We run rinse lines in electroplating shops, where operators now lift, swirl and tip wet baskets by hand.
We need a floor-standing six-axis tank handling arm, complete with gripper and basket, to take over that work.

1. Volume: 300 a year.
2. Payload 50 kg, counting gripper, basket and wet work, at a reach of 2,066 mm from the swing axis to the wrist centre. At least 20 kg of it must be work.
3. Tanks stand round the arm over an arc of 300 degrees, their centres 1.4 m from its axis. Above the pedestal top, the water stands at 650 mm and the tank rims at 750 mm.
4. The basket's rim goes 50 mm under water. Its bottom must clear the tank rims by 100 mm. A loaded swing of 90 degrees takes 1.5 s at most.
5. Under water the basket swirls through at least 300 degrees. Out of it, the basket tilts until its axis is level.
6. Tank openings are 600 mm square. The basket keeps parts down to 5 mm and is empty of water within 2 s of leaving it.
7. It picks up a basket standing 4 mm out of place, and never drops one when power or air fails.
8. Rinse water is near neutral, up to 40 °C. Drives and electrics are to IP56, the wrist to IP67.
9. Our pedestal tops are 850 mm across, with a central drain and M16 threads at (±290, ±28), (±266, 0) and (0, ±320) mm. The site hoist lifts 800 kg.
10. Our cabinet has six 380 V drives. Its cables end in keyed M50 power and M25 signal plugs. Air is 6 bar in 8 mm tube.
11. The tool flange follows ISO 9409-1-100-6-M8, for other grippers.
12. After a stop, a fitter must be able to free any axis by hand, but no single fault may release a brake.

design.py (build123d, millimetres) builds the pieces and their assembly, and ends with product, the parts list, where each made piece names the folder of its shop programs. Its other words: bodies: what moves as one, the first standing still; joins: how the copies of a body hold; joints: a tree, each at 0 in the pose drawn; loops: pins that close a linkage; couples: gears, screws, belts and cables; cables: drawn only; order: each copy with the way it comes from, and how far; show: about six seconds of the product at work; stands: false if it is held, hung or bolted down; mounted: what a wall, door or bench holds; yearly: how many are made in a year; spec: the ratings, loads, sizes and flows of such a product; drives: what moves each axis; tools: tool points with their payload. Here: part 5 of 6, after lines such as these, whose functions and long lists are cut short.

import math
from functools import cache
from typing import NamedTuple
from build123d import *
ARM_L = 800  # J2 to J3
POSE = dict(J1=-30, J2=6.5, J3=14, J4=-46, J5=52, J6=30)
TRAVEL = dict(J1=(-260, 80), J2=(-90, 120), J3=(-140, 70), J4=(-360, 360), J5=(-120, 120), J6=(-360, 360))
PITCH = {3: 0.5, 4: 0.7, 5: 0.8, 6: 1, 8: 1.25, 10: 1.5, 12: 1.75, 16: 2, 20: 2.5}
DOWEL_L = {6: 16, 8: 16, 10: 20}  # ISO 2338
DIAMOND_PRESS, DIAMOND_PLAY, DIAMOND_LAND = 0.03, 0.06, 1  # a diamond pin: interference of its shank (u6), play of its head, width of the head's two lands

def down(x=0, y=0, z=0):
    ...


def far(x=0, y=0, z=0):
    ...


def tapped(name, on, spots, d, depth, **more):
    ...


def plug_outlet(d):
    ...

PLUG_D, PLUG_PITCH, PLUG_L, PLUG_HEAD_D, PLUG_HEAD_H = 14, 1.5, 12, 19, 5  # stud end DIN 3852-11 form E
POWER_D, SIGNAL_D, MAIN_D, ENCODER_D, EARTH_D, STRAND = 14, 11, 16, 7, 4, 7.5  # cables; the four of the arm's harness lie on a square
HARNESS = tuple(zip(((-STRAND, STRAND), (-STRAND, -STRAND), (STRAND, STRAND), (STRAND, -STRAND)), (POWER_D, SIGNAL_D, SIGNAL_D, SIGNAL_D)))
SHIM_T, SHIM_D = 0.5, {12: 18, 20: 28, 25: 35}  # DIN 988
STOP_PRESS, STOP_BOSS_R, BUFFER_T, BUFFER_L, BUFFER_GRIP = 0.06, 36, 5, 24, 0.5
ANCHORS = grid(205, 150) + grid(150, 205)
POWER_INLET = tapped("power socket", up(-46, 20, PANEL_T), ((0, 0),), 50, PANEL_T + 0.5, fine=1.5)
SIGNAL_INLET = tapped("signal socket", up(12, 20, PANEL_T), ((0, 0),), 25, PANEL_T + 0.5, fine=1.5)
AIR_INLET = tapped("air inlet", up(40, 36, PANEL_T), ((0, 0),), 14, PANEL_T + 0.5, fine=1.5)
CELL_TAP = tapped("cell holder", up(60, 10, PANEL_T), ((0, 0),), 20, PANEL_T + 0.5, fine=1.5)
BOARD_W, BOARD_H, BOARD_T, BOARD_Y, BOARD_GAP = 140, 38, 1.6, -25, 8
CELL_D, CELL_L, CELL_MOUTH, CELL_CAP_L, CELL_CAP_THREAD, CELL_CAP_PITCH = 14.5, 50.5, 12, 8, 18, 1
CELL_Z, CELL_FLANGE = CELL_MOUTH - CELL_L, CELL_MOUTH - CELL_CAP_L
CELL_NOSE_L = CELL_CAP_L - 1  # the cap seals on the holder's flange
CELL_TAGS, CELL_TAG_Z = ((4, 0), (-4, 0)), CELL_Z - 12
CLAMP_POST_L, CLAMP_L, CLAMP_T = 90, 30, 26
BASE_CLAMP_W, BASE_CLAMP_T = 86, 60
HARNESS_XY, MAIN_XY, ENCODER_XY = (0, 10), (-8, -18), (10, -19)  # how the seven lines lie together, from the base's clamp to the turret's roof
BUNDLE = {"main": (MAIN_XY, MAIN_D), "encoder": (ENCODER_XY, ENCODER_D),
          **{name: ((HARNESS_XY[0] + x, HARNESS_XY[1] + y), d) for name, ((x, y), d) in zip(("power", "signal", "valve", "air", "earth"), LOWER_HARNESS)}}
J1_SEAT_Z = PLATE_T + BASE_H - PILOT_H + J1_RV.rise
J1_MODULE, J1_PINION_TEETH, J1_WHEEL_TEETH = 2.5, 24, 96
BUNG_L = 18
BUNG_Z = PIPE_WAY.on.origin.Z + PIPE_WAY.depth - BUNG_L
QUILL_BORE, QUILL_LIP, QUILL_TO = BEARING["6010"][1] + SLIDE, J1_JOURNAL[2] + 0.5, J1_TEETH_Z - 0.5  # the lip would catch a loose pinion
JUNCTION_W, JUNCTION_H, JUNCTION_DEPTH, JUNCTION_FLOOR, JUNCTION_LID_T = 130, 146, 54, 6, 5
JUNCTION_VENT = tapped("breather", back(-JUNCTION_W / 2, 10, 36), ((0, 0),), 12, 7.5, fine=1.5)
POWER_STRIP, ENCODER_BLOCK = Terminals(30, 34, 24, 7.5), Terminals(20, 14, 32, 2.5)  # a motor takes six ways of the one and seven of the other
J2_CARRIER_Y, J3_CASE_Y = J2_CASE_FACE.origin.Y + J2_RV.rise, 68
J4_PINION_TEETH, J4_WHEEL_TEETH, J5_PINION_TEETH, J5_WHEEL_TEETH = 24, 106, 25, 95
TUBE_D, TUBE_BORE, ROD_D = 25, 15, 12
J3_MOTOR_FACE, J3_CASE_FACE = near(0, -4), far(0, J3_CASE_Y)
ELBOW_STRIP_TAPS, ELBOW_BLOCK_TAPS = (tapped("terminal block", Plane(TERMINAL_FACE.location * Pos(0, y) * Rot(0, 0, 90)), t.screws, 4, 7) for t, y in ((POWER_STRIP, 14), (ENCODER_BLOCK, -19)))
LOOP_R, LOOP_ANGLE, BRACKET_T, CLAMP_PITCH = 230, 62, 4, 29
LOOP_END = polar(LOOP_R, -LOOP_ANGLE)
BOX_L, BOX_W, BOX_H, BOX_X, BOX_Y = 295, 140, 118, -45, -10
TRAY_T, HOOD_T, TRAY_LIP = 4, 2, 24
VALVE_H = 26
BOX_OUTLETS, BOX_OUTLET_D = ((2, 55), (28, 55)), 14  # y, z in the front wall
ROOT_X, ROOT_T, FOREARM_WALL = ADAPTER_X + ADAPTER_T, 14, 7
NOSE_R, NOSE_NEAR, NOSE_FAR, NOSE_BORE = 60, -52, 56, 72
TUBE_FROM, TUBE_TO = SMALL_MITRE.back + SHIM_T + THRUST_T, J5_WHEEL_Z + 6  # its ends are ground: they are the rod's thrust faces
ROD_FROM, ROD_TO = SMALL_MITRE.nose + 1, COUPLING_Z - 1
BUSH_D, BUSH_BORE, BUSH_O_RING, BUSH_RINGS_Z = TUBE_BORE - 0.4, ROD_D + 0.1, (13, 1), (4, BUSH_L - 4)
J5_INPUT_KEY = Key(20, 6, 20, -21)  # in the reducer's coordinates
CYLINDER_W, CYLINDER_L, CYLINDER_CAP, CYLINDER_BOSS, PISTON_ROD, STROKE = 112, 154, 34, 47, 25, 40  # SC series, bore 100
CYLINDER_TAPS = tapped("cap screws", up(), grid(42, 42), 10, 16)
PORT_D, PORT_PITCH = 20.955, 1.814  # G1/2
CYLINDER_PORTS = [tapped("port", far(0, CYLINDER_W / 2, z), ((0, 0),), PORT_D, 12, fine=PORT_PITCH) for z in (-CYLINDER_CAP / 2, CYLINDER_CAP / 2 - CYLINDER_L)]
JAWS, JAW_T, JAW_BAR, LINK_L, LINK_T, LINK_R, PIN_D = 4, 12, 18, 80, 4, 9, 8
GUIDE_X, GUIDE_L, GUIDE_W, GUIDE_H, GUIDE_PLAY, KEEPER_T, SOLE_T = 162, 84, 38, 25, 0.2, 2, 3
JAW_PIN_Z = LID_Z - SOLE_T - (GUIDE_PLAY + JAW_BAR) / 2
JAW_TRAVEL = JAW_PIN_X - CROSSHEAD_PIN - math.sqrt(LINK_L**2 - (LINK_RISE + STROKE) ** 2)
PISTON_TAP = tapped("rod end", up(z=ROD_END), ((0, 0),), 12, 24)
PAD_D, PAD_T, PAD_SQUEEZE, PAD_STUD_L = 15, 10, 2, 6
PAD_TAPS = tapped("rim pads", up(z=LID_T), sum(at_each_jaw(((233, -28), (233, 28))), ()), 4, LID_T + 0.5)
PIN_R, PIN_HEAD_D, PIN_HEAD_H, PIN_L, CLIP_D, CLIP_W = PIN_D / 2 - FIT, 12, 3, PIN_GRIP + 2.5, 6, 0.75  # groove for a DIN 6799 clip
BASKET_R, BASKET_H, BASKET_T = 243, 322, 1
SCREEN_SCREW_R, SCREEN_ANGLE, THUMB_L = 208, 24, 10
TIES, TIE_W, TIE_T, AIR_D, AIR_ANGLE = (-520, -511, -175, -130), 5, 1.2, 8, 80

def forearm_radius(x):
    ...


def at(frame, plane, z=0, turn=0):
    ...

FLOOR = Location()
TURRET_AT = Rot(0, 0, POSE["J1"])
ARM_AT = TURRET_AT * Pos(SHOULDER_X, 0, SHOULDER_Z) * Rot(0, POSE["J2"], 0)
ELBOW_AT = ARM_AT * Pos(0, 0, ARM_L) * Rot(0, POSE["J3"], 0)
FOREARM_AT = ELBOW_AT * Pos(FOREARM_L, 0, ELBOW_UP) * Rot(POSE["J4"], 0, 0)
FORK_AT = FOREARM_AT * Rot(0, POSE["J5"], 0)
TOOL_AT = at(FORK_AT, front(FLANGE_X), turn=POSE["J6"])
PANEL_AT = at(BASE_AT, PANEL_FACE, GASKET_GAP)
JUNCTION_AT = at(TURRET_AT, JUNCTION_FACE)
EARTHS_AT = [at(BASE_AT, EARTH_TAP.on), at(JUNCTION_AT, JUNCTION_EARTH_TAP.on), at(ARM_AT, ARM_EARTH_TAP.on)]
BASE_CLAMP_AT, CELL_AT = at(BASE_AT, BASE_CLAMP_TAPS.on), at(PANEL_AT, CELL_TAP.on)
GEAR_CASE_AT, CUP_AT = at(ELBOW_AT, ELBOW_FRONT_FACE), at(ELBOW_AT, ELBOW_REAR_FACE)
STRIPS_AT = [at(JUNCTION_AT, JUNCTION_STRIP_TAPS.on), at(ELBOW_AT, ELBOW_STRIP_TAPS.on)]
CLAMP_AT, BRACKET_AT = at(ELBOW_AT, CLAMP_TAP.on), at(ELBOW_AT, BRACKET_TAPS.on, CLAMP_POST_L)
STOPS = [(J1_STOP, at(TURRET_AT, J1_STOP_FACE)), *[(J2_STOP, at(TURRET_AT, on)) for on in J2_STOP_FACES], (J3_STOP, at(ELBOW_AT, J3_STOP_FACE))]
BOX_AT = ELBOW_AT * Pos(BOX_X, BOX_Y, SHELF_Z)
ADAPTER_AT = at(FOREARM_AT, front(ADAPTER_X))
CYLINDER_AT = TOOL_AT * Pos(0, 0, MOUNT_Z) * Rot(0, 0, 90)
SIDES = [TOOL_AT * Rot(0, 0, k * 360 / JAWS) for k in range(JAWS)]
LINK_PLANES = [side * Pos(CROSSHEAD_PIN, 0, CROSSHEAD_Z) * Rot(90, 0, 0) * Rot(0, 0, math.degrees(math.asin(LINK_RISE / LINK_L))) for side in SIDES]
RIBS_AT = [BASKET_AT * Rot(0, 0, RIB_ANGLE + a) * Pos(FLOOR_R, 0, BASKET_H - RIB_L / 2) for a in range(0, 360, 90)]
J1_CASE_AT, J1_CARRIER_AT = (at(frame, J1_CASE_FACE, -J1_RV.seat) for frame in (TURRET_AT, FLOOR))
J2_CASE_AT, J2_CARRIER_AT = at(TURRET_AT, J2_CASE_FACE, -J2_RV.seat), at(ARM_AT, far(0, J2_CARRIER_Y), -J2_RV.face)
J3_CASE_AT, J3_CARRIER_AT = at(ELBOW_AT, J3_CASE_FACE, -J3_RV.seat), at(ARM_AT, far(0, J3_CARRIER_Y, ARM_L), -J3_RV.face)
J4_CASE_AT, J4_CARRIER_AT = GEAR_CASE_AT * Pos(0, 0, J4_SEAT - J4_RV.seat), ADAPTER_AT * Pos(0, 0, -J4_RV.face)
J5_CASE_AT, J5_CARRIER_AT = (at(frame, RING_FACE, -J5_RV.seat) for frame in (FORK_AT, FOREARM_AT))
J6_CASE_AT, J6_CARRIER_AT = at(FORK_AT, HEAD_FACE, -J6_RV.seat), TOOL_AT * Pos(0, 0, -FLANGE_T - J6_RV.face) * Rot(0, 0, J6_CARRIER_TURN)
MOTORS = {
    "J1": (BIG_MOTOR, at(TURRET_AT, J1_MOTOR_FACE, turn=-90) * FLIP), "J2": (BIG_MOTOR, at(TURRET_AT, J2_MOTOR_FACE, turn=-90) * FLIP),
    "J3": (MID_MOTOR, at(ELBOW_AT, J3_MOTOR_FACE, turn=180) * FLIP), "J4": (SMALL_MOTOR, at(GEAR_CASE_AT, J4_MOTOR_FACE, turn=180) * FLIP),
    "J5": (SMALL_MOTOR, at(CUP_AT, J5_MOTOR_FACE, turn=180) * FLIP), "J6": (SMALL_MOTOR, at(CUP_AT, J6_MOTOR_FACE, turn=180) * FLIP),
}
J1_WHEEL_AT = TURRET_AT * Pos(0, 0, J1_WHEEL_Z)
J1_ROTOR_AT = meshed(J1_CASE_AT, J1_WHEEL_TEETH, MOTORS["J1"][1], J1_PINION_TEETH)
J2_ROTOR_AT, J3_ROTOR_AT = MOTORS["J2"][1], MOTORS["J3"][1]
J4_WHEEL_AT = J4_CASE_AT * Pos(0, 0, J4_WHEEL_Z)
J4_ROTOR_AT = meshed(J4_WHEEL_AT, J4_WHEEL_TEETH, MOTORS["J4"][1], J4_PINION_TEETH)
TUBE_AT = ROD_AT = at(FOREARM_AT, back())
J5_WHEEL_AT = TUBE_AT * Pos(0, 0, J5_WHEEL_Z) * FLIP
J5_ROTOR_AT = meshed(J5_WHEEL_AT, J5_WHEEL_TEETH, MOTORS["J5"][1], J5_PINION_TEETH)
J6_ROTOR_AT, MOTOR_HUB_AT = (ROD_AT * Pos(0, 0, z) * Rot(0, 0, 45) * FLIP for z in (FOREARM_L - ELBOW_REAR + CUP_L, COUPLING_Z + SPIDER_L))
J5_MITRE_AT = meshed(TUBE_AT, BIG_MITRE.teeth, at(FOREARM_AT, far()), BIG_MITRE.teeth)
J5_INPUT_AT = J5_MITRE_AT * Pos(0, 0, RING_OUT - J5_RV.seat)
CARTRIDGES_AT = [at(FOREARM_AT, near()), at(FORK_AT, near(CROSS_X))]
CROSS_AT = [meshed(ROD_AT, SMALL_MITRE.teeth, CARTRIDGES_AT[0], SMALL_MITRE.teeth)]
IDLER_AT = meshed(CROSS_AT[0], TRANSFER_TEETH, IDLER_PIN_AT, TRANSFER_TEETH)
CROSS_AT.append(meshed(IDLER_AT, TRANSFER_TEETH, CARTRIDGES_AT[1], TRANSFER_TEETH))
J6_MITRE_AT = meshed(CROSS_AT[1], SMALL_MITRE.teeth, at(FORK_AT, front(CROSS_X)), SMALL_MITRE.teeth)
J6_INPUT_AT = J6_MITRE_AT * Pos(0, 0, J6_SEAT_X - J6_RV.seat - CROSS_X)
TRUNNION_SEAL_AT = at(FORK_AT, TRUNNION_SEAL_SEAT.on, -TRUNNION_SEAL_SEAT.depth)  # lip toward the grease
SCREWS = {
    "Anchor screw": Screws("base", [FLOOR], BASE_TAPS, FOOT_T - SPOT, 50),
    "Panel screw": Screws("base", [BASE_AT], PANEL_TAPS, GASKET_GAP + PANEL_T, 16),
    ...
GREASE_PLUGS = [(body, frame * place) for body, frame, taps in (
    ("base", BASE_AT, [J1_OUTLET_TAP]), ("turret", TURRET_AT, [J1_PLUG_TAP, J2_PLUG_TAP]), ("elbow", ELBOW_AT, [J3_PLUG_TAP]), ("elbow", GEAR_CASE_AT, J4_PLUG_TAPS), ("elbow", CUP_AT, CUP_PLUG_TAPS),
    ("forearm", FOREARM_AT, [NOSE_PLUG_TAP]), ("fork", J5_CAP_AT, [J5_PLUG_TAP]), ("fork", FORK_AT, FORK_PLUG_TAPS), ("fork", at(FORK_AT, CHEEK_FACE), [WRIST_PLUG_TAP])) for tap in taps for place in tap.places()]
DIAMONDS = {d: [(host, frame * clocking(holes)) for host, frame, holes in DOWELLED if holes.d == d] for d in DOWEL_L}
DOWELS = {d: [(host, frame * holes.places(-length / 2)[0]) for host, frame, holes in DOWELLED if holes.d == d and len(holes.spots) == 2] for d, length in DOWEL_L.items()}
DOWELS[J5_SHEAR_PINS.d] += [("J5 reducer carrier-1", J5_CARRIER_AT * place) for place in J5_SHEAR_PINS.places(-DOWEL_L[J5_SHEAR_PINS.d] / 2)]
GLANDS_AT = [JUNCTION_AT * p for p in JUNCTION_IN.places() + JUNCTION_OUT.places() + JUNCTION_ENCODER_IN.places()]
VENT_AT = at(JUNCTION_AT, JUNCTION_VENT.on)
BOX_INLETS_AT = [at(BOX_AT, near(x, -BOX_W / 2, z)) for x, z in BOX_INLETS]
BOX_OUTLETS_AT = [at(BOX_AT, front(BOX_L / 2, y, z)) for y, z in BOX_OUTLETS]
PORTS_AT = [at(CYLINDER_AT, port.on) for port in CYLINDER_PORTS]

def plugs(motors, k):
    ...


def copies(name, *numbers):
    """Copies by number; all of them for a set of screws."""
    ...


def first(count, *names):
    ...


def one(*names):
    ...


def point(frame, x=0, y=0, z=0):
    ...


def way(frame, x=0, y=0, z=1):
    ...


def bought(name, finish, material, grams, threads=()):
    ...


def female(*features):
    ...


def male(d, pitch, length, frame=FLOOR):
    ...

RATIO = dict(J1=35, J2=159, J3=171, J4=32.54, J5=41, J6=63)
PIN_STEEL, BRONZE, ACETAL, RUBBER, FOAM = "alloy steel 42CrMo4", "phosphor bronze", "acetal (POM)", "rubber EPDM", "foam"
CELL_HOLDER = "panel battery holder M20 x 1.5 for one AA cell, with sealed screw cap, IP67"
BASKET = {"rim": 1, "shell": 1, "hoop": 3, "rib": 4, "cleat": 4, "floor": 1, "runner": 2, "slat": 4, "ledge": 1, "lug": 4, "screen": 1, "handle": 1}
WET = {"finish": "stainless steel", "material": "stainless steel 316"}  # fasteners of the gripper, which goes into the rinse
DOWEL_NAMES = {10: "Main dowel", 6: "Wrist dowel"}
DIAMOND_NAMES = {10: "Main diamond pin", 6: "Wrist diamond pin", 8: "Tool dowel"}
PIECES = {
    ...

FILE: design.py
    "Tube circlip": bought("circlip DIN471 25 x 1.2", "blackened steel", "spring steel", 2),
    "Bearing circlip": bought("circlip DIN472 47 x 1.75", "blackened steel", "spring steel", 7),
    "Idler circlip": bought("circlip DIN472 22 x 1", "blackened steel", "spring steel", 1),
    **{name: bought(f"shim ring {d} x {SHIM_D[d]} x {SHIM_T}, steel, DIN 988", "steel", "steel", grams) for name, d, grams in (("Mitre shim", TUBE_D, 1.8), ("J5 input shim", J5_INPUT_KEY.shaft, 1.2), ("J6 mitre shim", ROD_D, 0.6))},
    "Wave spring": {**bought("wave spring washer for bearing 6204, 46.6 x 39.2 x 0.6, 90 N", "steel", "spring steel", 2.3), "flexible": True},
    "J1 stop buffer": bought("polyurethane buffer sleeve 28 x 38 x 24, 95 Shore A", "black rubber", "TPE", 15),
    "Stop buffer": bought("polyurethane buffer sleeve 36 x 46 x 24, 95 Shore A", "black rubber", "TPE", 19),
    "Needle bearing": bought("drawn cup needle bearing HK1210, 12 x 16 x 10", "steel", "steel", 5),
    "Bush O-ring": {"bought": "ORING {}x{}".format(*BUSH_O_RING)},
    "Thrust washer": bought("bronze thrust washer 12 x 22 x 2", "bronze", "phosphor bronze", 5),
    "Idler washer": bought("large washer ISO7093 4.3 x 12 x 1", "zinc steel", "steel", 0.8),
    "Pipe seal": bought("shaft seal DIN3760 A 80 x 100 x 10, NBR", "black rubber", "rubber NBR", 45),
    "Nose cap": bought("gearbox end cap 72 x 8, NBR on steel", "black rubber", "rubber NBR", 40),
    "Hub cap": bought("gearbox end cap 50 x 8, NBR on steel", "black rubber", "rubber NBR", 22),
    "Grease plug": bought("hexagon socket screw plug M14 x 1.5 x 12, DIN3852-11 form E, with captive NBR seal", "zinc steel", "steel", 22, male(PLUG_D, PLUG_PITCH, -PLUG_L)),
    "Earth lug": bought("ring cable lug M6 for 6 mm2, angled", "nickel", "copper", 3),
    "Earth washer": bought("toothed lock washer DIN6798 A 6.4", "zinc steel", "steel", 0.3),
    "Rim pad": bought("rubber stop buffer 15 x 10 with stainless stud M4 x 6, EPDM 55 Shore A, 90 N/mm", "black rubber", RUBBER, 4, male(PAD_TAPS.d, PAD_TAPS.pitch, -PAD_STUD_L)),
    "Pipe bung": bought("split cable seal 88 x 18 for seven cables", "black rubber", RUBBER, 105),
    "Harness clamp": bought("twin clamp DIN3015-3 size 2, for 11 and 11", "black plastic", "PA6", 45),
    "Base clamp": bought("stacked multi-line clamp 86 x 60 x 30 for seven cables", "black plastic", "PA6", 140),
    "Cell holder": bought(CELL_HOLDER, "black plastic", "PA6", 12, male(CELL_TAP.d, CELL_TAP.pitch, -10) + male(CELL_CAP_THREAD, CELL_CAP_PITCH, CELL_NOSE_L, Pos(0, 0, CELL_FLANGE))),
    "Cell cap": bought(CELL_HOLDER, "black plastic", "PA6", 4, female(tapped("cap", down(z=CELL_FLANGE), ((0, 0),), CELL_CAP_THREAD, CELL_CAP_L, fine=CELL_CAP_PITCH))),
    "Backup cell": bought("lithium cell ER14505, size AA, 3.6 V 2.4 Ah, not rechargeable", "nickel", "steel", 18),
    "Power socket": bought("keyed panel socket M50, 500 V, 6 poles of 46 A, 3 of 23 A and 22 of 13 A, shell earthed", "nickel", "brass", 420, male(POWER_INLET.d, 1.5, -12)),
    "Signal socket": bought("keyed panel socket M25, 37 poles, 60 V 5 A", "nickel", "brass", 110, male(25, 1.5, -12)),
    "Air fitting": bought("push-in bulkhead union M14 x 1.5 for 8 mm tube", "nickel", "brass", 25, male(14, 1.5, -8)),
    "Port fitting": bought("push-in fitting G1/2 for 8 mm tube", "nickel", "brass", 45, male(PORT_D, PORT_PITCH, -9)),
    "Cable gland": bought("cable gland M25 x 1.5", "black plastic", "PA6", 20, male(25, 1.5, -6)),
    "Encoder gland": bought("cable gland M16 x 1.5", "black plastic", "PA6", 8, male(16, 1.5, -6)),
    "Breather": bought("pressure compensation vent M12 x 1.5 with membrane, IP67", "black plastic", "PA6", 3, male(JUNCTION_VENT.d, JUNCTION_VENT.pitch, -6)),
    "Terminal strip": bought("sealed two-tier plug-in terminal block IP67, 24 ways, 500 V 41 A", "grey plastic", "PA6", 170),
    "Encoder block": bought("sealed, screened two-tier plug-in terminal block IP67, 32 ways, 60 V 4 A", "grey plastic", "PA6", 25),
    "Board post": bought("hexagon standoff M3 x 8, male and female", "nickel", "brass", 1, male(3, 0.5, 5) + female(tapped("post", down(z=-BOARD_GAP), ((0, 0),), 3, 5))),
    "Shoulder grommet": bought("split grommet 50 x 4 for five cables", "black rubber", RUBBER, 25),
    "Arm grommet": bought("split grommet 50 x 4 for four cables", "black rubber", RUBBER, 25),
    "Inlet grommet": bought("rubber grommet 11 x 24 x 2", "black rubber", RUBBER, 6),
    "Outlet grommet": bought("rubber grommet 8 x 14 x 2", "black rubber", RUBBER, 3),
    "Solenoid valve": bought("5/2 double solenoid valve 24 V 3 W, 1 to 8 bar, IP66, with potted coils, sealed cable entry, push-in ports and exhaust silencers", "grey plastic", "aluminium", 330),
    "Regulator": bought("relieving pressure regulator, preset 3 bar, with push-in ports", "grey plastic", "aluminium", 110),
    "Cylinder": bought("tie-rod air cylinder SC 100 x 40, long stainless rod with a female end", "aluminium", "aluminium", 3100, female(CYLINDER_TAPS, *CYLINDER_PORTS)),
    "Piston rod": bought("tie-rod air cylinder SC 100 x 40, long stainless rod with a female end", "chrome", "steel", 1100, female(PISTON_TAP)),
    "Rear tie": {**bought("cable tie 4.8 x 450", "white plastic", "PA6", 3), "flexible": True},
    "Front tie": {**bought("cable tie 4.8 x 400", "white plastic", "PA6", 3), "flexible": True},
    "J1 set screw": {"bought": "ISO4026 M8x8"},
    "Set screw": {"bought": "ISO4026 M5x8"},
    "Small set screw": {"bought": "ISO4026 M4x5"},
    **{name: bought(f"diamond locating pin {d} x {DOWEL_L[d]}, hardened, shank u6, head {d - DIAMOND_PLAY:g}", "steel", "steel", round(d * d * DOWEL_L[d] * 0.0045, 1)) for d, name in DIAMOND_NAMES.items()},
    **{name: {"bought": f"ISO2338 {d}x{DOWEL_L[d]}"} for d, name in DOWEL_NAMES.items()},
    "Post stud": {"bought": "ROD M8x44", **WET},
    "Pin clip": {"bought": "DIN6799 6", **WET},
    "Thumb screw": bought("knurled thumb screw DIN 464 M5 x 10, stainless", "stainless steel", "stainless steel 316", 16, male(5, PITCH[5], -THUMB_L)),
    # Screws of reducers are of class 12.9; in aluminium they engage about two diameters. Every screw, stud and set screw, but not the thumb screws, is set with a thread locker, which also seals the tapped holes that go through; it is not drawn
    **{name: {"bought": f"ISO4762 M{s.holes.d}x{s.length}", **(WET if s.body in ("gripper", "piston") and name != "J6 carrier screw" else {"finish": "blackened steel" if name == "Anchor screw" else "zinc steel"})} for name, s in SCREWS.items()},
}

BASKET_COPIES = [copy for part, count in BASKET.items() for copy in first(count, f"Basket {part}")]
STOP_COPIES, BUFFER_COPIES = ["J1 stop-1", "J2 stop-1", "J2 stop-2", "J3 stop-1"], one("J1 stop buffer") + first(3, "Stop buffer")
DOWEL_COPIES = [(f"{name}-{k + 1}", host, place) for names, pins in ((DOWEL_NAMES, DOWELS), (DIAMOND_NAMES, DIAMONDS)) for d, name in names.items() for k, (host, place) in enumerate(pins[d])]
BODIES = {
    "base": one("Plate", "Base", "J1 reducer carrier"),
    "turret": one("Turret", "J1 reducer case", "J1 reducer O-ring", "J2 reducer case", "J2 reducer O-ring", "Pipe seal", "Junction box", "Junction gasket", "Junction lid", "Terminal strip")
    + one("Encoder block", "Encoder gland", "Breather", "Pipe bung", "J1 stop", "J1 stop buffer", "Pinion quill", "Pinion bearing outer ring") + ["Earth lug-2", "Earth washer-2"]
    + first(2, "J2 stop", "Stop buffer", "Main motor", "Main motor O-ring", "Main power plug", "Encoder plug") + first(3, "Cable gland"),
    "J1 input": one("J1 reducer input", "Centre gear"),
    "J1 rotor": one("Main motor shaft", "Main motor key", "J1 pinion", "J1 set screw", "Pinion bearing inner ring"),
    "J2 rotor": ["Main motor shaft-2", "Main motor key-2", "J2 reducer input-1"],
    "lower arm": one("Lower arm", "J2 reducer carrier", "J3 reducer carrier", "Shoulder cover", "Elbow cover", "Shoulder grommet", "Arm grommet") + first(2, "Hub cap") + ["Earth lug-3", "Earth washer-3"],
    "elbow": one("Elbow housing", "J3 reducer case", "J3 reducer O-ring", "Pilot ring", "J4 gear case", "J4 reducer case", "J4 reducer O-ring", "Motor housing", "Rear cover", "Rear lid", "Apron", "Valve tray", "Valve hood", "Solenoid valve", "Elbow motor", "Elbow motor O-ring", "Elbow power plug")
    + first(2, "Inlet grommet", "Outlet grommet") + first(3, "Wrist motor", "Wrist motor O-ring", "Wrist power plug", "Wrist encoder plug") + first(4, "Cover pillar")
    + one("Harness clamp", "Harness bracket", "J3 stop", "Wave spring", "Regulator") + first(2, "Clamp post") + copies("Tube seal", 3, 4)
    + ["Terminal strip-2", "Encoder block-2", "Encoder plug-3", "Tube bearing outer ring-3", "Arm grommet-2", "Stop buffer-3"],
    "J3 rotor": one("Elbow motor shaft", "Elbow motor key", "J3 reducer input"),
    "J4 rotor": one("Wrist motor shaft", "Wrist key", "J4 pinion", "Set screw"),
    "J4 input": ["J4 reducer input-1", "J4 wheel-1", "Wrist key-4", "Set screw-3"],
    "forearm": one("Forearm", "Forearm adapter", "J4 reducer carrier", "J5 reducer carrier", "Nose cap", "Cartridge", "Cheek bearing inner ring", "Bearing circlip") + first(2, "Rear tie", "Front tie", "Tube seal", "Tube bearing outer ring", "Cross bearing outer ring"),
    "J5 rotor": ["Wrist motor shaft-2", "Wrist key-2", "J5 pinion-1", "Set screw-2"],
    "J5 tube": one("Drive tube", "J5 wheel", "J5 driving mitre gear", "Mitre shim") + first(2, "Tube key", "Tube circlip", "Needle bearing", "Rod seal", "Rod bush") + first(3, "Tube bearing inner ring", "Bush spacer") + first(4, "Bush O-ring") + copies("Set screw", 4, 5),
    "J5 input": ["J5 reducer input-1", "J5 driven mitre gear-1", "J5 input shim-1", "Wrist key-5", "Set screw-6"],
    "J6 rotor": one("Drive rod", "J6 coupling", "J6 coupling spider", "J6 coupling motor hub", "J6 mitre gear", "J6 mitre shim", "Small set screw") + first(2, "Small key", "Thrust washer") + ["Wrist motor shaft-3", "Wrist key-3", "Set screw-7", "Set screw-8"],
    "fork": one("Wrist fork", "J5 reducer case", "J5 reducer O-ring", "J5 cap", "Cheek bearing outer ring", "Trunnion seal", "Idler bearing inner ring", "Idler pin", "Idler washer", "Side cover", "J6 reducer case", "J6 reducer O-ring")
    + ["Cartridge-2"] + copies("Cross bearing outer ring", 3, 4),
    "first cross shaft": ["Cross shaft-1", "Transfer gear-1", "J6 mitre gear-2", "J6 mitre shim-2"] + copies("Cross bearing inner ring", 1, 2) + copies("Small key", 3, 4) + copies("Small set screw", 2, 5),
    "idler": one("Idler gear", "Idler bearing outer ring", "Idler circlip"),
    "second cross shaft": ["Cross shaft-2", "Transfer gear-2", "J6 mitre gear-3", "J6 mitre shim-3"] + copies("Cross bearing inner ring", 3, 4) + copies("Small key", 5, 6) + copies("Small set screw", 3, 6),
    "J6 input": ["J6 reducer input-1", "J6 mitre gear-4", "J6 mitre shim-4", "Small key-7", "Small set screw-4"],
    "gripper": one("J6 reducer carrier", "Tool flange", "Gripper top", "Cylinder mount", "Cylinder", "Basket lid") + first(8, "Gripper post", "Rim pad") + first(4, "Post stud") + first(JAWS, "Locator", "Jaw guide", "Jaw sole", "Jaw keeper")
    + first(2, "Port fitting") + first(4, "Thumb screw") + BASKET_COPIES,
    "piston": one("Piston rod", "Crosshead"),
    **{f"link {k}": [copy for name in ("Link", "Link pin", "Pin clip") for copy in copies(name, 2 * k - 1, 2 * k)] for k in range(1, JAWS + 1)},
    **{f"jaw {k}": [f"Jaw-{k}"] for k in range(1, JAWS + 1)},
}
for name, screw_set in SCREWS.items():
    BODIES[screw_set.body] += copies(name)
for k, (body, _) in enumerate(GREASE_PLUGS):
    BODIES[body].append(f"Grease plug-{k + 1}")
for dowel, host, _ in DOWEL_COPIES:
    next(members for members in BODIES.values() if host in members).append(dowel)

# All gear rooms run in grease. Where their machined faces are screwed together without an O-ring they get a film of flange sealant, which is not drawn
JOINS = [
    *[[a, b, "press"] for a, b in (
        ("Cable pipe-1", "Base-1"), ("Pipe seal-1", "Turret-1"), ("Nose cap-1", "Forearm-1"),
        ("Pipe bung-1", "Turret-1"), ("Hub cap-1", "Lower arm-1"), ("Hub cap-2", "Lower arm-1"), ("Pinion quill-1", "Turret-1"), ("Pinion bearing inner ring-1", "J1 pinion-1"),
        ("Tube bearing outer ring-1", "Forearm-1"), ("Idler pin-1", "Wrist fork-1"), ("Trunnion seal-1", "Wrist fork-1"), *[(dowel, host) for dowel, host, _ in DOWEL_COPIES],
        *zip(STOP_COPIES, 3 * ["Turret-1"] + ["Elbow housing-1"]), *zip(BUFFER_COPIES, STOP_COPIES),
        *zip(first(4, "Tube seal"), one("Forearm", "Forearm adapter", "Elbow housing", "J4 gear case")),
        *[(ring, "Drive tube-1") for ring in first(2, "Needle bearing", "Rod seal")],
        *[(f"Cross bearing {ring} ring-{k + 1}", f"{seat}-{k // 2 + 1}") for ring, seat in (("outer", "Cartridge"), ("inner", "Cross shaft")) for k in range(4)],  # the inner rings are only a push fit on the ground shafting, between the gears
        ("Cheek bearing inner ring-1", "Cartridge-1"), ("Idler bearing outer ring-1", "Idler gear-1"))],
    *[[ring, "Drive tube-1", "glue"] for ring in first(3, "Tube bearing inner ring")],  # retaining compound of medium strength
    *[[clip, "Drive tube-1", "snap"] for clip in first(2, "Tube circlip")], ["Bearing circlip-1", "Forearm adapter-1", "snap"], ["Idler circlip-1", "Idler gear-1", "snap"],
    ["Shoulder grommet-1", "Shoulder cover-1", "snap"], ["Arm grommet-1", "Elbow cover-1", "snap"], ["Arm grommet-2", "Harness bracket-1", "snap"],
    *[[tie, "Forearm-1", "tie"] for tie in first(2, "Rear tie", "Front tie")],
    *[[copy, "Basket shell-1", "weld"] for copy in one("Basket rim", "Basket floor", "Basket ledge") + first(3, "Basket hoop")],
    *[[rib, hoop, "weld"] for rib in first(4, "Basket rib") for hoop in first(3, "Basket hoop")],
    *[[cleat, rib, "weld"] for cleat, rib in zip(first(4, "Basket cleat"), first(4, "Basket rib"))],
    *[[bar, "Basket floor-1", "weld"] for bar in first(2, "Basket runner") + first(4, "Basket slat")],
    *[[lug, "Basket ledge-1", "weld"] for lug in first(4, "Basket lug")], ["Basket handle-1", "Basket screen-1", "weld"],
]


def hinge(name, on, moves, frame):
    """About the frame's z axis; the six main axes have the controller's range."""
    limits = {"range": [end - POSE[name] for end in TRAVEL[name]]} if name in TRAVEL else {}
    return {"name": name, "type": "hinge", "on": on, "moves": moves or name, "at": point(frame), "axis": way(frame), **limits}


JOINTS = [
    hinge("J1", "base", "turret", Pos(0, 0, J1_SEAT_Z)),
    hinge("J2", "turret", "lower arm", at(ARM_AT, far(0, J2_CARRIER_Y))),
    hinge("J3", "lower arm", "elbow", at(ELBOW_AT, J3_CASE_FACE)),
    hinge("J4", "elbow", "forearm", J4_CASE_AT),
    hinge("J5", "forearm", "fork", at(FORK_AT, far())),
    hinge("J6", "fork", "gripper", TOOL_AT),
    *[hinge(name, on, name, frame) for name, on, frame in (
        ("J1 input", "turret", J1_WHEEL_AT), ("J1 rotor", "turret", J1_ROTOR_AT), ("J2 rotor", "turret", J2_ROTOR_AT), ("J3 rotor", "elbow", J3_ROTOR_AT),
        ("J4 input", "elbow", J4_WHEEL_AT), ("J4 rotor", "elbow", J4_ROTOR_AT), ("J5 input", "fork", J5_INPUT_AT), ("J5 tube", "forearm", TUBE_AT), ("J5 rotor", "elbow", J5_ROTOR_AT),
        ("J6 input", "fork", J6_INPUT_AT), ("second cross shaft", "fork", CROSS_AT[1]), ("idler", "fork", IDLER_AT), ("first cross shaft", "forearm", CROSS_AT[0]), ("J6 rotor", "forearm", ROD_AT))],  # the rod runs in the tube and in its motor, on the forearm's axis
    {"name": "grip", "type": "slide", "on": "gripper", "moves": "piston", "at": point(CYLINDER_AT), "axis": way(TOOL_AT), "range": [-STROKE, 0]},
    *[hinge(f"link {k + 1}", "piston", None, plane) for k, plane in enumerate(LINK_PLANES)],
    *[{"name": f"jaw {k + 1}", "type": "slide", "on": "gripper", "moves": f"jaw {k + 1}", "at": point(side, GUIDE_X, 0, JAW_PIN_Z), "axis": way(side, 1, 0, 0)} for k, side in enumerate(SIDES)],
]


def couple(follows, drive, ratio, *between, **more):
    return {"follows": follows, "drive": drive, "ratio": ratio, "between": list(between), **more}


def through_reducer(follows, joint, way_round):
    """Input and carrier turn the same way in the case; way_round is -1 where the case moves with the joint."""
    return couple(follows, joint, way_round * RATIO[joint], f"{joint} reducer input-1", f"{joint} reducer carrier-1", unit=True)


# The J5 train also turns with J4, and the J6 train with J4 and J5; each couple follows its own axis only
COUPLES = [
    through_reducer("J1 input", "J1", -1), couple("J1 rotor", "J1 input", J1_WHEEL_TEETH / J1_PINION_TEETH, "J1 pinion-1", "Centre gear-1"),
    through_reducer("J2 rotor", "J2", 1),
    through_reducer("J3 rotor", "J3", -1),
    through_reducer("J4 input", "J4", 1), couple("J4 rotor", "J4 input", -J4_WHEEL_TEETH / J4_PINION_TEETH, "J4 pinion-1", "J4 wheel-1"),
    through_reducer("J5 input", "J5", -1), couple("J5 tube", "J5 input", 1 / RATIO["J5"] - 1, "J5 driving mitre gear-1", "J5 driven mitre gear-1"), couple("J5 rotor", "J5 tube", J5_WHEEL_TEETH / J5_PINION_TEETH, "J5 pinion-1", "J5 wheel-1"),
    through_reducer("J6 input", "J6", 1), couple("second cross shaft", "J6 input", -1, "J6 mitre gear-3", "J6 mitre gear-4"), couple("idler", "second cross shaft", -1, "Idler gear-1", "Transfer gear-2"),
    couple("first cross shaft", "idler", -1, "Transfer gear-1", "Idler gear-1"), couple("J6 rotor", "first cross shaft", -1, "J6 mitre gear-1", "J6 mitre gear-2"),
]


def drive(joint, piece, k, rated, peak, speed, **more):
    return {"joint": joint, "by": [f"{piece}-{k}", f"{piece} shaft-{k}"], "rated": rated, "peak": peak, "speed": speed, "brake": True, **more}


# Level, the gripper and basket (29 kg) with 21 kg of work on the basket's floor load J4 or J5 with 340 N m, and tilt the J4 reducer with 940 N m.
DRIVES = [  # motor torque x ratio x efficiency, or the reducer's rating where that is less; the drives limit the peak
    drive("J1", "Main motor", 1, 1960, 4900, 128),  # 28 x 140 x 0.8, reducer 1960
    drive("J2", "Main motor", 2, 3780, 9400, 105),  # 28 x 159 x 0.85
    drive("J3", "Elbow motor", 1, 1560, 3900, 105),  # 11.5 x 171 x 0.85, reducer 1568
    drive("J4", "Wrist motor", 1, 365, 920, 235),  # 3.2 x 144 x 0.8, reducer 490
    drive("J5", "Wrist motor", 2, 365, 1000, 210, **{"with": "J4"}),  # 3.2 x 152 x 0.76, reducer 412
    drive("J6", "Wrist motor", 3, 150, 410, 285, **{"with": "J5"}),  # 3.2 x 63 x 0.75; it turns with J4 as well
    {"joint": "grip", "by": ["Cylinder-1", "Piston rod-1"], "rated": 2100, "peak": 2350, "speed": 80},  # bore 100 at the regulator's 3 bar; the ramps take 1.3 kN
]


# ---------------------------------------------------------------- order of assembly
def put(names, frame=None, travel=0, toward=(0, 0, 1), **more):
    """Comes along the frame's z axis, or from the way given in the frame."""
    return {"put": names, **({"from": way(frame, *toward), "travel": travel} if frame is not None else {}), **more}


def group(name, steps, frame, travel, toward=(0, 0, 1), **more):
    return [{"group": name, "steps": steps}, put([f"@{name}"], frame, travel, toward, **more)]


def screw_in(*names):
    return [put(copies(name), SCREWS[name].places[0], SCREWS[name].length + 2) for name in names]


BELOW, KEY_SIDE, SET_SIDE = (0, 0, -1), (1, 0, 0), (0, 1, 0)


def keyed(hub, key_copy, set_screw, frame, travel, toward=(0, 0, 1)):
    return [put([key_copy], frame, 12, KEY_SIDE), put([hub], frame, travel, toward), put([set_screw], frame, 25, SET_SIDE)]


def bearing_in(name, k, frame, travel, toward=(0, 0, 1)):
    return put([f"{name} bearing outer ring-{k}", f"{name} bearing inner ring-{k}"], frame, travel, toward)


def dowels_in(*hosts):
    return [put([dowel], place, 12) for dowel, host, place in DOWEL_COPIES if host in one(*hosts)]


def stop_in(k):
    stop, place = STOPS[k]
    return [put([STOP_COPIES[k]], place, stop.depth + 25), put([BUFFER_COPIES[k]], place, BUFFER_L + 5)]


def earth_on(k, screw_name, travel):
    return [put([f"Earth lug-{k + 1}"], EARTHS_AT[k], travel), put([f"Earth washer-{k + 1}"], EARTHS_AT[k], travel), *screw_in(screw_name)]


def reducer_in(joint, frame, travel, on_input=()):
    """With its O-ring, its dowels and what sits on its input, spigot first."""
    steps = [put(one(*[f"{joint} reducer {part}" for part in ("case", "carrier", "input")])), put(one(f"{joint} reducer O-ring"), frame, 40, BELOW),
             *dowels_in(f"{joint} reducer case", f"{joint} reducer carrier"), *on_input]
    return group(f"{joint} reducer", steps, frame, travel)


def motor_in(joint, piece, k, on_shaft, travel, **more):
    frame = MOTORS[joint][1]
    steps = [put([f"{piece}-{k}", f"{piece} shaft-{k}"]), put([f"{piece} O-ring-{k}"], frame, 90), *on_shaft]
    return [*group(f"{joint} motor", steps, frame, travel, BELOW, **more), *screw_in(f"{joint} motor screw")]


def cartridge_in(k, screws_name, on_outside=()):
    frame = CROSS_AT[k - 1]
    steps = [put([f"Cartridge-{k}"]), *on_outside, bearing_in("Cross", 2 * k - 1, frame, 12, BELOW), bearing_in("Cross", 2 * k, frame, 12), put([f"Cross shaft-{k}"], frame, 70),
             put([f"J6 mitre shim-{k + 1}"], frame, 20, BELOW), *keyed(f"J6 mitre gear-{k + 1}", f"Small key-{2 * k + 1}", f"Small set screw-{k + 1}", frame, 20, BELOW)]
    return [*group(f"cartridge {k}", steps, frame, 70), *screw_in(screws_name), *keyed(f"Transfer gear-{k}", f"Small key-{2 * k + 2}", f"Small set screw-{k + 4}", frame, 26)]


def bush_in(k):
    """With its O-rings, pushed down the tube by the next spacer."""
    steps = [put([f"Rod bush-{k}"]), put([f"Bush O-ring-{2 * k - 1}"], TUBE_AT, 6, BELOW), put([f"Bush O-ring-{2 * k}"], TUBE_AT, 6)]
    return [*group(f"rod bush {k}", steps, TUBE_AT, TUBE_TO), put([f"Bush spacer-{k + 1}"], TUBE_AT, TUBE_TO)]


def each_along(names, frames, travel, toward=(0, 0, 1)):
    return [put([name], frame, travel, toward) for name, frame in zip(names, frames)]


PLUGS = [*zip(first(2, "Main power plug") + one("Elbow power plug") + first(3, "Wrist power plug"), plugs(MOTORS, 0)), *zip(first(3, "Encoder plug", "Wrist encoder plug"), plugs(MOTORS, 1))]
ORDER = [
    put(one("Plate")), *dowels_in("Plate"),
    *group("column", [
        put(one("Base")), put(one("Cable pipe"), FLOOR, 25), *earth_on(0, "Earth screw", 15),
        *group("turret", [
            put(one("Turret")), put(one("Pipe bung"), FLOOR, 260, BELOW), put(one("Pipe seal"), FLOOR, 240, BELOW), put(one("Pinion quill"), FLOOR, QUILL_TO + 10), *stop_in(0), *stop_in(1), *stop_in(2),
            *reducer_in("J1", J1_CASE_AT, 140, [put(one("Centre gear"), FLOOR, 20), *screw_in("Centre gear screw")]), *screw_in("J1 case screw")], FLOOR, 270),
        *screw_in("J1 carrier screw"), put(one("Base clamp"), BASE_CLAMP_AT, 15), *screw_in("Base clamp screw")], FLOOR, 30),
    *[put([copy], path=[[0, 0, 55], [x, y, 0]]) for copy, (x, y) in zip(copies("Anchor screw"), ANCHORS)],
    put(one("Panel gasket"), PANEL_AT, 10),

    *group("panel", [
        put(one("Connector panel")), put(one("Power socket", "Signal socket", "Air fitting"), PANEL_AT, 15), put(one("Cell holder"), PANEL_AT, 55), put(first(4, "Board post"), PANEL_AT, 8, BELOW),
        put(one("Brake release board"), PANEL_AT, 10, BELOW), *screw_in("Board screw")], PANEL_AT, 30),
    *screw_in("Panel screw"), put(one("Button gasket"), PANEL_AT, 10), put(one("Button cover"), PANEL_AT, 10), *screw_in("Button cover screw"),
    put(one("Backup cell"), PANEL_AT, 55), put(one("Cell cap"), PANEL_AT, 12),
    *motor_in("J1", "Main motor", 1, [
        put(one("Main motor key"), J1_ROTOR_AT, 12, KEY_SIDE), *group("J1 pinion", [put(one("J1 pinion")), bearing_in("Pinion", 1, J1_ROTOR_AT, 100, BELOW)], J1_ROTOR_AT, 75),
        put(one("J1 set screw"), J1_ROTOR_AT, 25, SET_SIDE)], 160),
    *reducer_in("J2", J2_CASE_AT, 120), *screw_in("J2 case screw"),
    *motor_in("J2", "Main motor", 2, [put(["Main motor key-2"], J2_ROTOR_AT, 12, KEY_SIDE)], 120), *screw_in("J2 input screw"),
    *group("junction box", [put(one("Junction box")), *each_along(first(3, "Cable gland") + one("Encoder gland"), GLANDS_AT, 10), put(one("Breather"), VENT_AT, 10)], JUNCTION_AT, 30), *screw_in("Junction box screw"),
    *earth_on(1, "Junction earth screw", 60),
    put(one("Terminal strip", "Encoder block"), JUNCTION_AT, 60), *screw_in("Junction strip screw", "Junction block screw"), put(one("Junction gasket"), JUNCTION_AT, 10), put(one("Junction lid"), JUNCTION_AT, 10), *screw_in("Junction lid screw"),
    put(one("Lower arm"), J2_CASE_AT, 60), *screw_in("J2 carrier screw", "Arm blanking screw"), *earth_on(2, "Arm earth screw", 100),
    *group("elbow", [
        put(one("Elbow housing")), *dowels_in("Elbow housing"), *stop_in(3), *reducer_in("J3", J3_CASE_AT, 100), *screw_in("J3 case screw"),
        *motor_in("J3", "Elbow motor", 1, [put(one("Elbow motor key"), J3_ROTOR_AT, 12, KEY_SIDE)], 180), *screw_in("J3 input screw"),
        put(["Terminal strip-2", "Encoder block-2"], STRIPS_AT[1], 30), *screw_in("Elbow strip screw", "Elbow block screw"), put(one("Pilot ring"), GEAR_CASE_AT, 10),
        *group("gear case", [put(one("J4 gear case")), put(["Tube seal-4"], GEAR_CASE_AT, 15, BELOW), *motor_in("J4", "Wrist motor", 1, keyed("J4 pinion-1", "Wrist key-1", "Set screw-1", J4_ROTOR_AT, 35), 48)], GEAR_CASE_AT, 175), *screw_in("Gear case screw"),
        *reducer_in("J4", J4_CASE_AT, 80, keyed("J4 wheel-1", "Wrist key-4", "Set screw-3", J4_CASE_AT, 32, BELOW)), *screw_in("J4 case screw")], J3_CASE_AT, 60, BELOW),
    *screw_in("J3 carrier screw"), put(first(2, "Hub cap"), J2_CASE_AT, 15),
    put(one("Harness clamp"), CLAMP_AT, 10), *screw_in("Clamp screw"), put(first(2, "Clamp post"), BRACKET_AT, 10), put(one("Harness bracket"), BRACKET_AT, 10), *screw_in("Bracket screw"),
    put(one("Shoulder cover", "Elbow cover"), J2_CASE_AT, 10), *screw_in("Shoulder cover screw", "Elbow cover screw"), put(one("Shoulder grommet") + first(2, "Arm grommet"), J2_CASE_AT, 15),
    *group("adapter", [put(one("Forearm adapter")), put(["Tube seal-2"], ADAPTER_AT, 15, BELOW), *dowels_in("Forearm adapter")], ADAPTER_AT, 15), *screw_in("J4 carrier screw"),
    *group("drive tube", [
        put(one("Drive tube")), put(["Needle bearing-1"], TUBE_AT, 16, BELOW), put(["Bush spacer-1"], TUBE_AT, TUBE_TO), *bush_in(1), *bush_in(2),
        put(["Needle bearing-2"], TUBE_AT, 16), put(["Rod seal-1"], TUBE_AT, 6, BELOW), put(["Rod seal-2"], TUBE_AT, 6)], TUBE_AT, TUBE_TO),
    bearing_in("Tube", 2, ADAPTER_AT, -ROOT_X), put(one("Bearing circlip"), ADAPTER_AT, -ROOT_X),
    put(["Tube seal-3"], CUP_AT, 60), put(one("Wave spring"), CUP_AT, 55), bearing_in("Tube", 3, CUP_AT, 50),
    put(one("Forearm"), ADAPTER_AT, -ROOT_X), *screw_in("Forearm screw"),
    put(["Tube seal-1"], ADAPTER_AT, 140), bearing_in("Tube", 1, ADAPTER_AT, 135), put(["Tube circlip-1"], ADAPTER_AT, 120), put(one("Mitre shim"), ADAPTER_AT, 120),
    put(["Tube key-1"], path=[way(TUBE_AT, 6, 0, 0), way(TUBE_AT, 0, 0, -120)]), put(one("J5 driving mitre gear"), ADAPTER_AT, 120), put(["Set screw-5"], TUBE_AT, 45, SET_SIDE),
    *keyed("J5 wheel-1", "Tube key-2", "Set screw-4", J5_WHEEL_AT, 36, BELOW), put(["Tube circlip-2"], TUBE_AT, 10),
    *group("drive rod", [
        put(one("Drive rod")), put(["Thrust washer-1"], ROD_AT, 20, BELOW), put(["J6 mitre shim-1"], ROD_AT, 20, BELOW),
        *keyed("J6 mitre gear-1", "Small key-1", "Small set screw-1", ROD_AT, 20, BELOW)], ROD_AT, ROD_TO + NOSE_R + 5, BELOW),
    put(["Thrust washer-2"], ROD_AT, 25), *keyed("J6 coupling-1", "Small key-2", "Set screw-7", ROD_AT, 25), put(one("J6 coupling spider"), ROD_AT, 15),
    *group("motor housing", [put(one("Motor housing")), put(first(4, "Cover pillar"), CUP_AT, 10), *screw_in("Pillar foot screw")], CUP_AT, 85), *screw_in("Motor housing screw"),
    *motor_in("J5", "Wrist motor", 2, keyed("J5 pinion-1", "Wrist key-2", "Set screw-2", J5_ROTOR_AT, 70), 230),
    *motor_in("J6", "Wrist motor", 3, keyed("J6 coupling motor hub-1", "Wrist key-3", "Set screw-8", J6_ROTOR_AT, 35), 230),
    put(one("Nose cap"), ADAPTER_AT, 30),
    *group("wrist fork", [put(one("Wrist fork")), put(one("Trunnion seal"), TRUNNION_SEAL_AT, 20)], FORK_AT, 170, KEY_SIDE),
    *reducer_in("J5", J5_CASE_AT, 60, [put(one("J5 input shim"), J5_MITRE_AT, 30, BELOW), *keyed("J5 driven mitre gear-1", "Wrist key-5", "Set screw-6", J5_MITRE_AT, 30, BELOW)]), *screw_in("J5 carrier screw"),
    put(one("J5 cap"), J5_CASE_AT, 25), *screw_in("J5 case screw"),
    *cartridge_in(1, "Trunnion screw", [bearing_in("Cheek", 1, CARTRIDGES_AT[0], 14)]), *cartridge_in(2, "Cartridge screw"),
    put(one("Idler pin"), IDLER_AT, 20), *group("idler", [put(one("Idler gear")), bearing_in("Idler", 1, IDLER_AT, 12, BELOW), put(one("Idler circlip"), IDLER_AT, 5, BELOW)], IDLER_AT, 25),
    put(one("Idler washer"), IDLER_AT, 10), *screw_in("Idler screw"),
    put(one("Side cover"), IDLER_AT, 26), *screw_in("Side cover screw"),
    *reducer_in("J6", J6_CASE_AT, 45, [put(["J6 mitre shim-4"], J6_MITRE_AT, 20, BELOW), *keyed("J6 mitre gear-4", "Small key-7", "Small set screw-4", J6_MITRE_AT, 20, BELOW)]), *screw_in("J6 case screw"),
    put(one("Tool flange"), TOOL_AT, 10), *screw_in("J6 carrier screw"), *dowels_in("Tool flange"),
    *[put([f"Grease plug-{k + 1}"], place, 10) for k, (_, place) in enumerate(GREASE_PLUGS)], *each_along(*zip(*PLUGS), 14),
    *group("rear cover", [put(one("Rear cover")), put(one("Rear lid"), CUP_AT, 10), *screw_in("Rear lid screw")], CUP_AT, 440),
    *screw_in("Pillar head screw"), put(one("Apron"), STRIPS_AT[1], 10), *screw_in("Apron screw", "Cover blanking screw"),
    put(one("Valve tray"), BOX_AT, 10), *screw_in("Tray screw"), put(one("Solenoid valve", "Regulator"), BOX_AT, 30), *screw_in("Valve screw", "Regulator screw"),
    *group("valve hood", [put(one("Valve hood")), *each_along(first(2, "Inlet grommet", "Outlet grommet"), BOX_INLETS_AT + BOX_OUTLETS_AT, 10)], BOX_AT, 110), *screw_in("Near hood screw", "Far hood screw"),
    put(first(2, "Rear tie", "Front tie"), in_place="tied"),
    *group("gripper frame", [put(one("Gripper top")), put(first(4, "Gripper post"), TOOL_AT, 10), *screw_in("Upper post screw")], TOOL_AT, 15), *screw_in("Tool screw"),
    *group("cylinder", [
        put(one("Cylinder", "Piston rod")), put(first(2, "Port fitting"), PORTS_AT[0], 12), put(one("Cylinder mount"), TOOL_AT, 150), *screw_in("Cylinder screw"),
        put(one("Crosshead"), TOOL_AT, 10), *screw_in("Crosshead screw")], TOOL_AT, 160),
    put(first(4, "Post stud"), TOOL_AT, 46), put(copies("Gripper post", 5, 6, 7, 8), TOOL_AT, 20),
    *group("lid", [
        put(one("Basket lid")), put(first(JAWS, "Locator") + first(2 * JAWS, "Rim pad"), TOOL_AT, 10), *screw_in("Locator screw"), put(first(JAWS, "Jaw sole"), TOOL_AT, 10, BELOW),
        *[put([f"Jaw-{k + 1}"], path=[way(side, -JAW_TRAVEL, 0, 0), way(side, 0, 0, -60)]) for k, side in enumerate(SIDES)],
        put(first(JAWS, "Jaw guide"), TOOL_AT, 25, BELOW), put(first(JAWS, "Jaw keeper"), TOOL_AT, 10, BELOW), *screw_in("Guide screw")], TOOL_AT, 60),
    *screw_in("Lower post screw"),
    *group("basket", [
        put(one("Basket shell")), put(one("Basket rim"), TOOL_AT, 10, BELOW), put(first(3, "Basket hoop"), TOOL_AT, BASKET_H),
        put(one("Basket ledge"), TOOL_AT, BASKET_H), put(first(4, "Basket lug"), TOOL_AT, BASKET_H),
        *each_along(first(4, "Basket rib"), RIBS_AT, 10, KEY_SIDE), *each_along(first(4, "Basket cleat"), RIBS_AT, 10, KEY_SIDE),
        put(one("Basket floor"), TOOL_AT, 10), put(first(2, "Basket runner"), TOOL_AT, 10), put(first(4, "Basket slat"), TOOL_AT, 10),
        *group("screen", [put(one("Basket screen")), put(one("Basket handle"), TOOL_AT, 10, BELOW)], TOOL_AT, 45, BELOW), put(first(4, "Thumb screw"), TOOL_AT, 45, BELOW)], TOOL_AT, 40,
        aside={f"Jaw-{k + 1}": way(side, -JAW_TRAVEL, 0, 0) for k, side in enumerate(SIDES)}),
    *[step for k, (side, plane) in enumerate(zip(SIDES, LINK_PLANES)) for step in (
        put(copies("Link", 2 * k + 1, 2 * k + 2), path=[way(side, 0, 0, -45), way(side, 240, 0, 0)]),
        put(copies("Link pin", 2 * k + 1, 2 * k + 2), path=[way(plane, 0, 0, -PIN_L - 2), way(side, 0, 0, -45), way(side, 240, 0, 0)]),
        put(copies("Pin clip", 2 * k + 1, 2 * k + 2), path=[way(plane, 0, -12, 0), way(plane, 0, 0, 10), way(side, 0, 0, -45), way(side, 240, 0, 0)]))],
]


# ---------------------------------------------------------------- cables and air lines; where they run inside
FRAMES = {"base": FLOOR, "turret": TURRET_AT, "lower arm": ARM_AT, "elbow": ELBOW_AT, "forearm": FOREARM_AT, "fork": FORK_AT, "gripper": TOOL_AT}
EARTH_WIRE = "#9ab820 plastic"
PX, NX, PY, NY, PZ, NZ = (1, 0, 0), (-1, 0, 0), (0, 1, 0), (0, -1, 0), (0, 0, 1), (0, 0, -1)


def route(body, *stations, frame=None):
    """Stations (x, y, z, heading) in the body's own coordinates, or in a frame on it."""
    frame = FRAMES[body] if frame is None else frame
    return [[body, point(frame, x, y, z), way(frame, *Vector(heading).normalized())] for x, y, z, heading in stations]


def beside(stations, across, a, b=0, twist=0):
    """One strand of a bundle: a along `across` at the first station and b square to it, carried along and turned by `twist` degrees at each station."""
    u, before, strand = Vector(across), Vector(stations[0][2]), []
    for body, p, heading in stations:
        d = Vector(heading)
        u, before = u - (before + d) * (u.dot(d) / (1 + before.dot(d))), d
        strand.append([body, [round(v, 3) for v in Vector(p) + u * a + d.cross(u) * b], heading])
        u = u.rotate(Axis((0, 0, 0), d), twist)
    return strand


def cable(d, *routes, finish="black rubber"):
    return {"d": d, "finish": finish, "through": [station for part in routes for station in part]}


def from_plug(joint, k):
    outlet = at(plugs([joint], k)[0], plug_outlet(MOTORS[joint][0].plugs[k]))
    return route("turret" if joint in ("J1", "J2") else "elbow", (0, 0, 0, PZ), frame=outlet)


def from_panel(tap, dx=0, dy=0):
    return route("base", (dx, dy, -8 if tap is AIR_INLET else -12, NZ), frame=at(PANEL_AT, tap.on))


def board_lead(tap, dx, plug_at, depth):
    """From the back of a panel socket to a plug under the board."""
    start, end = Vector(tap.on.origin.X + dx, tap.on.origin.Y - 9), Vector(plug_at) + (0, BOARD_Y)
    middle = (start + end) / 2
    return cable(2.5, from_panel(tap, dx, -9), route("base", (middle.X, middle.Y, -depth, tuple(end - start)), (end.X, end.Y, -BOARD_GAP - BOARD_T - 9, PZ), frame=PANEL_AT))


def into_junction(y, dz, to_encoders=False):
    end = (43, 0.7 * y, 15, NX) if to_encoders else (13, y, 31 + dz, NX)
    return route("turret", (JUNCTION_W / 2 + 24, y, 31 + dz, NX), (JUNCTION_W / 2 - 8, y, 31 + dz, NX), end, frame=JUNCTION_AT)


def through_clamp(body, frame, x):
    return route(body, *[(x, y, CLAMP_T / 2, PY) for y in (-CLAMP_L / 2, CLAMP_L / 2)], frame=frame)


def cell_lead(tag, pad):
    start, end = Vector(tag) + CELL_TAP.on.origin + (0, 0, CELL_TAG_Z), Vector(pad) + (0, BOARD_Y, -BOARD_GAP - BOARD_T)
    middle, span = (start + end) / 2, end - start
    return cable(1.5, route("base", (*start, NZ), (middle.X, middle.Y, start.Z - 16, (span.X, span.Y, 0)), (*end, PZ), frame=PANEL_AT))


# From their sockets the lines sag to the clamp with 65 mm to spare, so that the panel can be drawn out. Beyond the clamp they hang in a free loop round the base and rise through the pipe:
# 1.0 to 1.2 m to the turret's roof. They are laid untwisted in the middle of J1's range, so its 170 degrees each way twist them 170 degrees a metre at most (torsion cable: 180).
FAN = dict(main=(-125, 105, 80), power=(-95, 100, 80), earth=(-90, 95, 70), signal=(-120, 95, 105), encoder=(-110, 95, 65), valve=(-70, 100, 85), air=(-75, 100, 55))
CLAMP_IN, CLAMP_OUT = route("base", *[(0, y, BASE_CLAMP_T / 2, PY) for y in (-CLAMP_L / 2, CLAMP_L / 2)], frame=BASE_CLAMP_AT)
BEFORE_CLAMP = [CLAMP_IN] + route("base", (-150, 30, 140, (0, -0.65, 0.75)))
J1_LOOP = [CLAMP_OUT] + route("base", (-30, -165, 105, (0.9, -0.2, -0.9)), (125, -90, 70, (1, 1, -0.2)), (175, 50, 70, (-0.7, 1, 0)), (40, 65, 70, (-1, -1, 0.2)), (0, 0, 170, PZ))
J1_TWIST = POSE["J1"] - sum(TRAVEL["J1"]) / 2


def through_base(name):
    place = BUNDLE[name][0]
    return route("base", (*FAN[name], (-0.7, -0.7, 0.2))) + beside(BEFORE_CLAMP, NZ, *place)[::-1] + beside(J1_LOOP, NZ, *place, J1_TWIST / len(J1_LOOP))


def up_the_pipe(x, y):
    return route("turret", (x, y, BUNG_Z, PZ), (x, y, BUNG_Z + BUNG_L, PZ))


def into_terminals(k, x, heading=PY):
    """At the elbow: the power strip (k = 0) or the encoder block (k = 1), x from its middle."""
    t, taps = ((POWER_STRIP, ELBOW_STRIP_TAPS), (ENCODER_BLOCK, ELBOW_BLOCK_TAPS))[k]
    return route("elbow", (*(taps.on.origin + (x, -t.height, 0)), heading))


LOOP_X, LOOP_Z, LOOP_Y = LOOP_END[0], -LOOP_END[1], 335  # J3's loop: a half circle from here on, 600 long between its grommets
TO_SHOULDER = (up_the_pipe(*HARNESS_XY)
               + route("turret", (-66, 39, 566, (-0.92, 0.39, 0)), (-138, 98, 512, (-0.33, 0.53, -0.78)), (-138, 200, 450, (0.2, 0.97, -0.1)), (-60, 350, 470, (0.6, 0.75, 0.25)), (95, 420, 565, (0.85, -0.05, 0.5)))
               + route("lower arm", (0, 335, 0, NY), (0, 262, 0, NY)))
TRUNK = (TO_SHOULDER + route("lower arm", (0, 208, 60, PZ), (15, 208, 400, PZ), (0, 200, ARM_L - 62, PZ), (0, 262, ARM_L, PY), (0, LOOP_Y, ARM_L, PY))
         + route("elbow", (LOOP_X / 2, LOOP_Y + LOOP_R / 2, LOOP_Z / 2, (LOOP_X, 0, LOOP_Z)), (LOOP_X, LOOP_Y, LOOP_Z, NY), (LOOP_X, 150, LOOP_Z, NY)))
STRANDS = [beside(TRUNK, way(TURRET_AT, *PX), a, b) for (a, b), _ in HARNESS]
UNDER_ELBOW = route("elbow", (165, 72, -25, (-0.2, -0.35, -0.9)), (150, 0, -92, (0, -1, -0.1)), (240, -92, -45, (0.4, -0.55, 0.73)))


def round_the_elbow(side):
    """The valve's cable and hose: through the twin clamp and under the elbow's rim to its near side."""
    return through_clamp("elbow", CLAMP_AT, side * CLAMP_PITCH / 2) + beside(UNDER_ELBOW, way(ELBOW_AT, 0.976, 0, -0.217), side * STRAND)


AIR_REAR = route("elbow", (235, -15, 340, (1, -0.1, 0.05)), (280, -70, 300, (0.25, -0.68, -0.68)), (311, -125, 182, (0.15, -0.15, -1)), (364, -114, 120, (0.95, 0.3, 0.05)), (460, -66, 160, (0.9, 0.25, 0.25)))
AIR_FRONT = (route("forearm", (-70, -100, 8, (0.68, -0.72, 0)), (30, -140, 24, (0.9, -0.15, 0.35)))
             + route("fork", (58, -168, 76, (0.75, -0.65, -0.1)), (96, -188, -10, (0.25, 0.1, -0.95)), (135, -158, -90, (0.8, 0.35, -0.45)), (225, -135, -68, (0.8, 0, 0.6)))
             + route("gripper", (-110, 106, 80, (0.25, 0.85, 0.45))))
AIR_LOOPS = (((-92, 195, 150, (-0.3, 0.3, 0.9)), (-150, 150, 195, (-0.4, -0.9, 0)), (-135, 35, 168, (0.5, -0.85, -0.15))),
             ((-135, 175, 88, (-0.9, 0.15, -0.35)), (-170, 100, 55, (0.1, -1, -0.2)), (-135, 20, 44, (0.7, -0.7, 0))))


def air_tube(k):
    """From the valve over the lifting lug, under the four ties and round the wrist to the cylinder."""
    side = (2 * k - 1) * (AIR_D / 2 + 0.2)
    in_box = route("elbow", (20 * k - 20, 29 + 12 * k, TRAY_T + VALVE_H + 14, PZ), (20 * k + 15, 24 + 14 * k, 78, (1, -0.15, 0)), (BOX_L / 2 - 6, *BOX_OUTLETS[k], PX), (BOX_L / 2 + 8, *BOX_OUTLETS[k], PX), frame=BOX_AT)
    tied = route("forearm", *[(x, forearm_radius(x) + AIR_D / 2 + lift, -side, PX) for x, lift in ((TIES[0], 0.7), (TIES[1], 0.9), (-330, 16 + 24 * k), (TIES[2], 0.5), (TIES[3], 0.5))], frame=FOREARM_AT * Rot(AIR_ANGLE + 90, 0, 0))
    return cable(AIR_D, in_box, beside(AIR_REAR, way(ELBOW_AT, 0.1, 0.995, 0), side), tied, beside(AIR_FRONT, way(FOREARM_AT), 3 * side), route("gripper", *AIR_LOOPS[k]),
                 route("gripper", (0, 0, 18, NZ), frame=PORTS_AT[k]), finish="#2f5fd8 plastic")


# Rails, all from the cabinet, where the two-channel stop circuit takes the torque off the six drives and drops the brakes:
# - Drive outputs, 380 V three-phase, at the power socket. J1 and J2, 16 A (40 A peak) on 46 A poles and 2.5 mm2: main cable, junction box, motor leads.
#   J3, 7 A (18 A peak) on 23 A poles and 1.5 mm2, and J4 to J6, 2.8 A (8.5 A peak) on 13 A poles and 0.75 mm2: arm power cable, elbow terminal strip, motor leads.
#   Each drive guards its motor against overload and short circuit, and reads its thermal protector through the encoder; the cabinet fuses the 24 V rails at 6 A.
# - Earth: power socket to the base's and the lower arm's own screws, main cable to the junction box's, and a core of each motor cable to its motor, which earths turret and elbow.
# - Brakes, 24 V 5 A in all: one output of each drive comes to the power socket, passes a relay's rest contact on the brake release board and goes on in its motor's cable.
#   A 33 V suppressor lies across each coil, so that it lets go at once. The 24 V service rail is live only while the cabinet's key switch is at "release";
#   a brake then opens while the enable button and its own button are both held down.
# - Encoders, 5 V 0.6 A, serial line to each drive: signal socket, then the encoder cable (J1, J2) or the arm signal cable (J3 to J6), their own blocks, and the encoder leads.
#   The 3.6 V 2.4 Ah lithium cell in the panel's holder keeps their turn counts for over a year, through the board's resistor and diode.
# - Gripper valve, 24 V 0.25 A from two controller outputs: signal socket, valve cable. Air, 6 bar: inlet on the panel, hose, regulator; 3 bar: valve, two blue tubes, cylinder.
#   The hose is 8 mm tube in a sleeve. The ranges are the bare arm's; with the blue tubes on, the controller's soft limits hold J4 to 120 and J6 to 185 degrees each way.
CABLES = [
    cable(MAIN_D, from_panel(POWER_INLET, -9, 0), through_base("main"), up_the_pipe(*MAIN_XY),
          route("turret", (-90, -20, 580, NX), (-200, -30, 530, (-0.45, -0.25, -0.85)), (-200, -125, 410, (0.2, -0.93, -0.3)), (-186, -205, 397, NY), (-186, -243, 397, NY))),
    cable(ENCODER_D, from_panel(SIGNAL_INLET, 0, 7), through_base("encoder"), up_the_pipe(*ENCODER_XY),
          route("turret", (-20, -32, 570, (-0.75, -0.1, 0.65)), (-90, -26, 594, NX), (-214, -30, 535, (-0.45, -0.25, -0.85)), (-218, -125, 382, (0.25, -0.88, -0.4)), (-184, -208, 363, NY), (-184, -243, 363, NY))),
    cable(10, route("turret", (-36, 0, 4, PZ), (-17, 0, 30, PX), frame=JUNCTION_AT)),
    cable(4, route("turret", (-34, -34, 4, PZ), (-2, -24, 46, PX), (33, -12, 20, NZ), frame=JUNCTION_AT)),
    cable(10, from_plug("J1", 0), route("turret", (-18, -263, 464, NZ)), into_junction(22, -3)),
    cable(6, from_plug("J1", 1), route("turret", (-70, -272, 590, (0.45, -0.1, -0.9)), (-28, -276, 452, NZ)), into_junction(22, 5, True)),
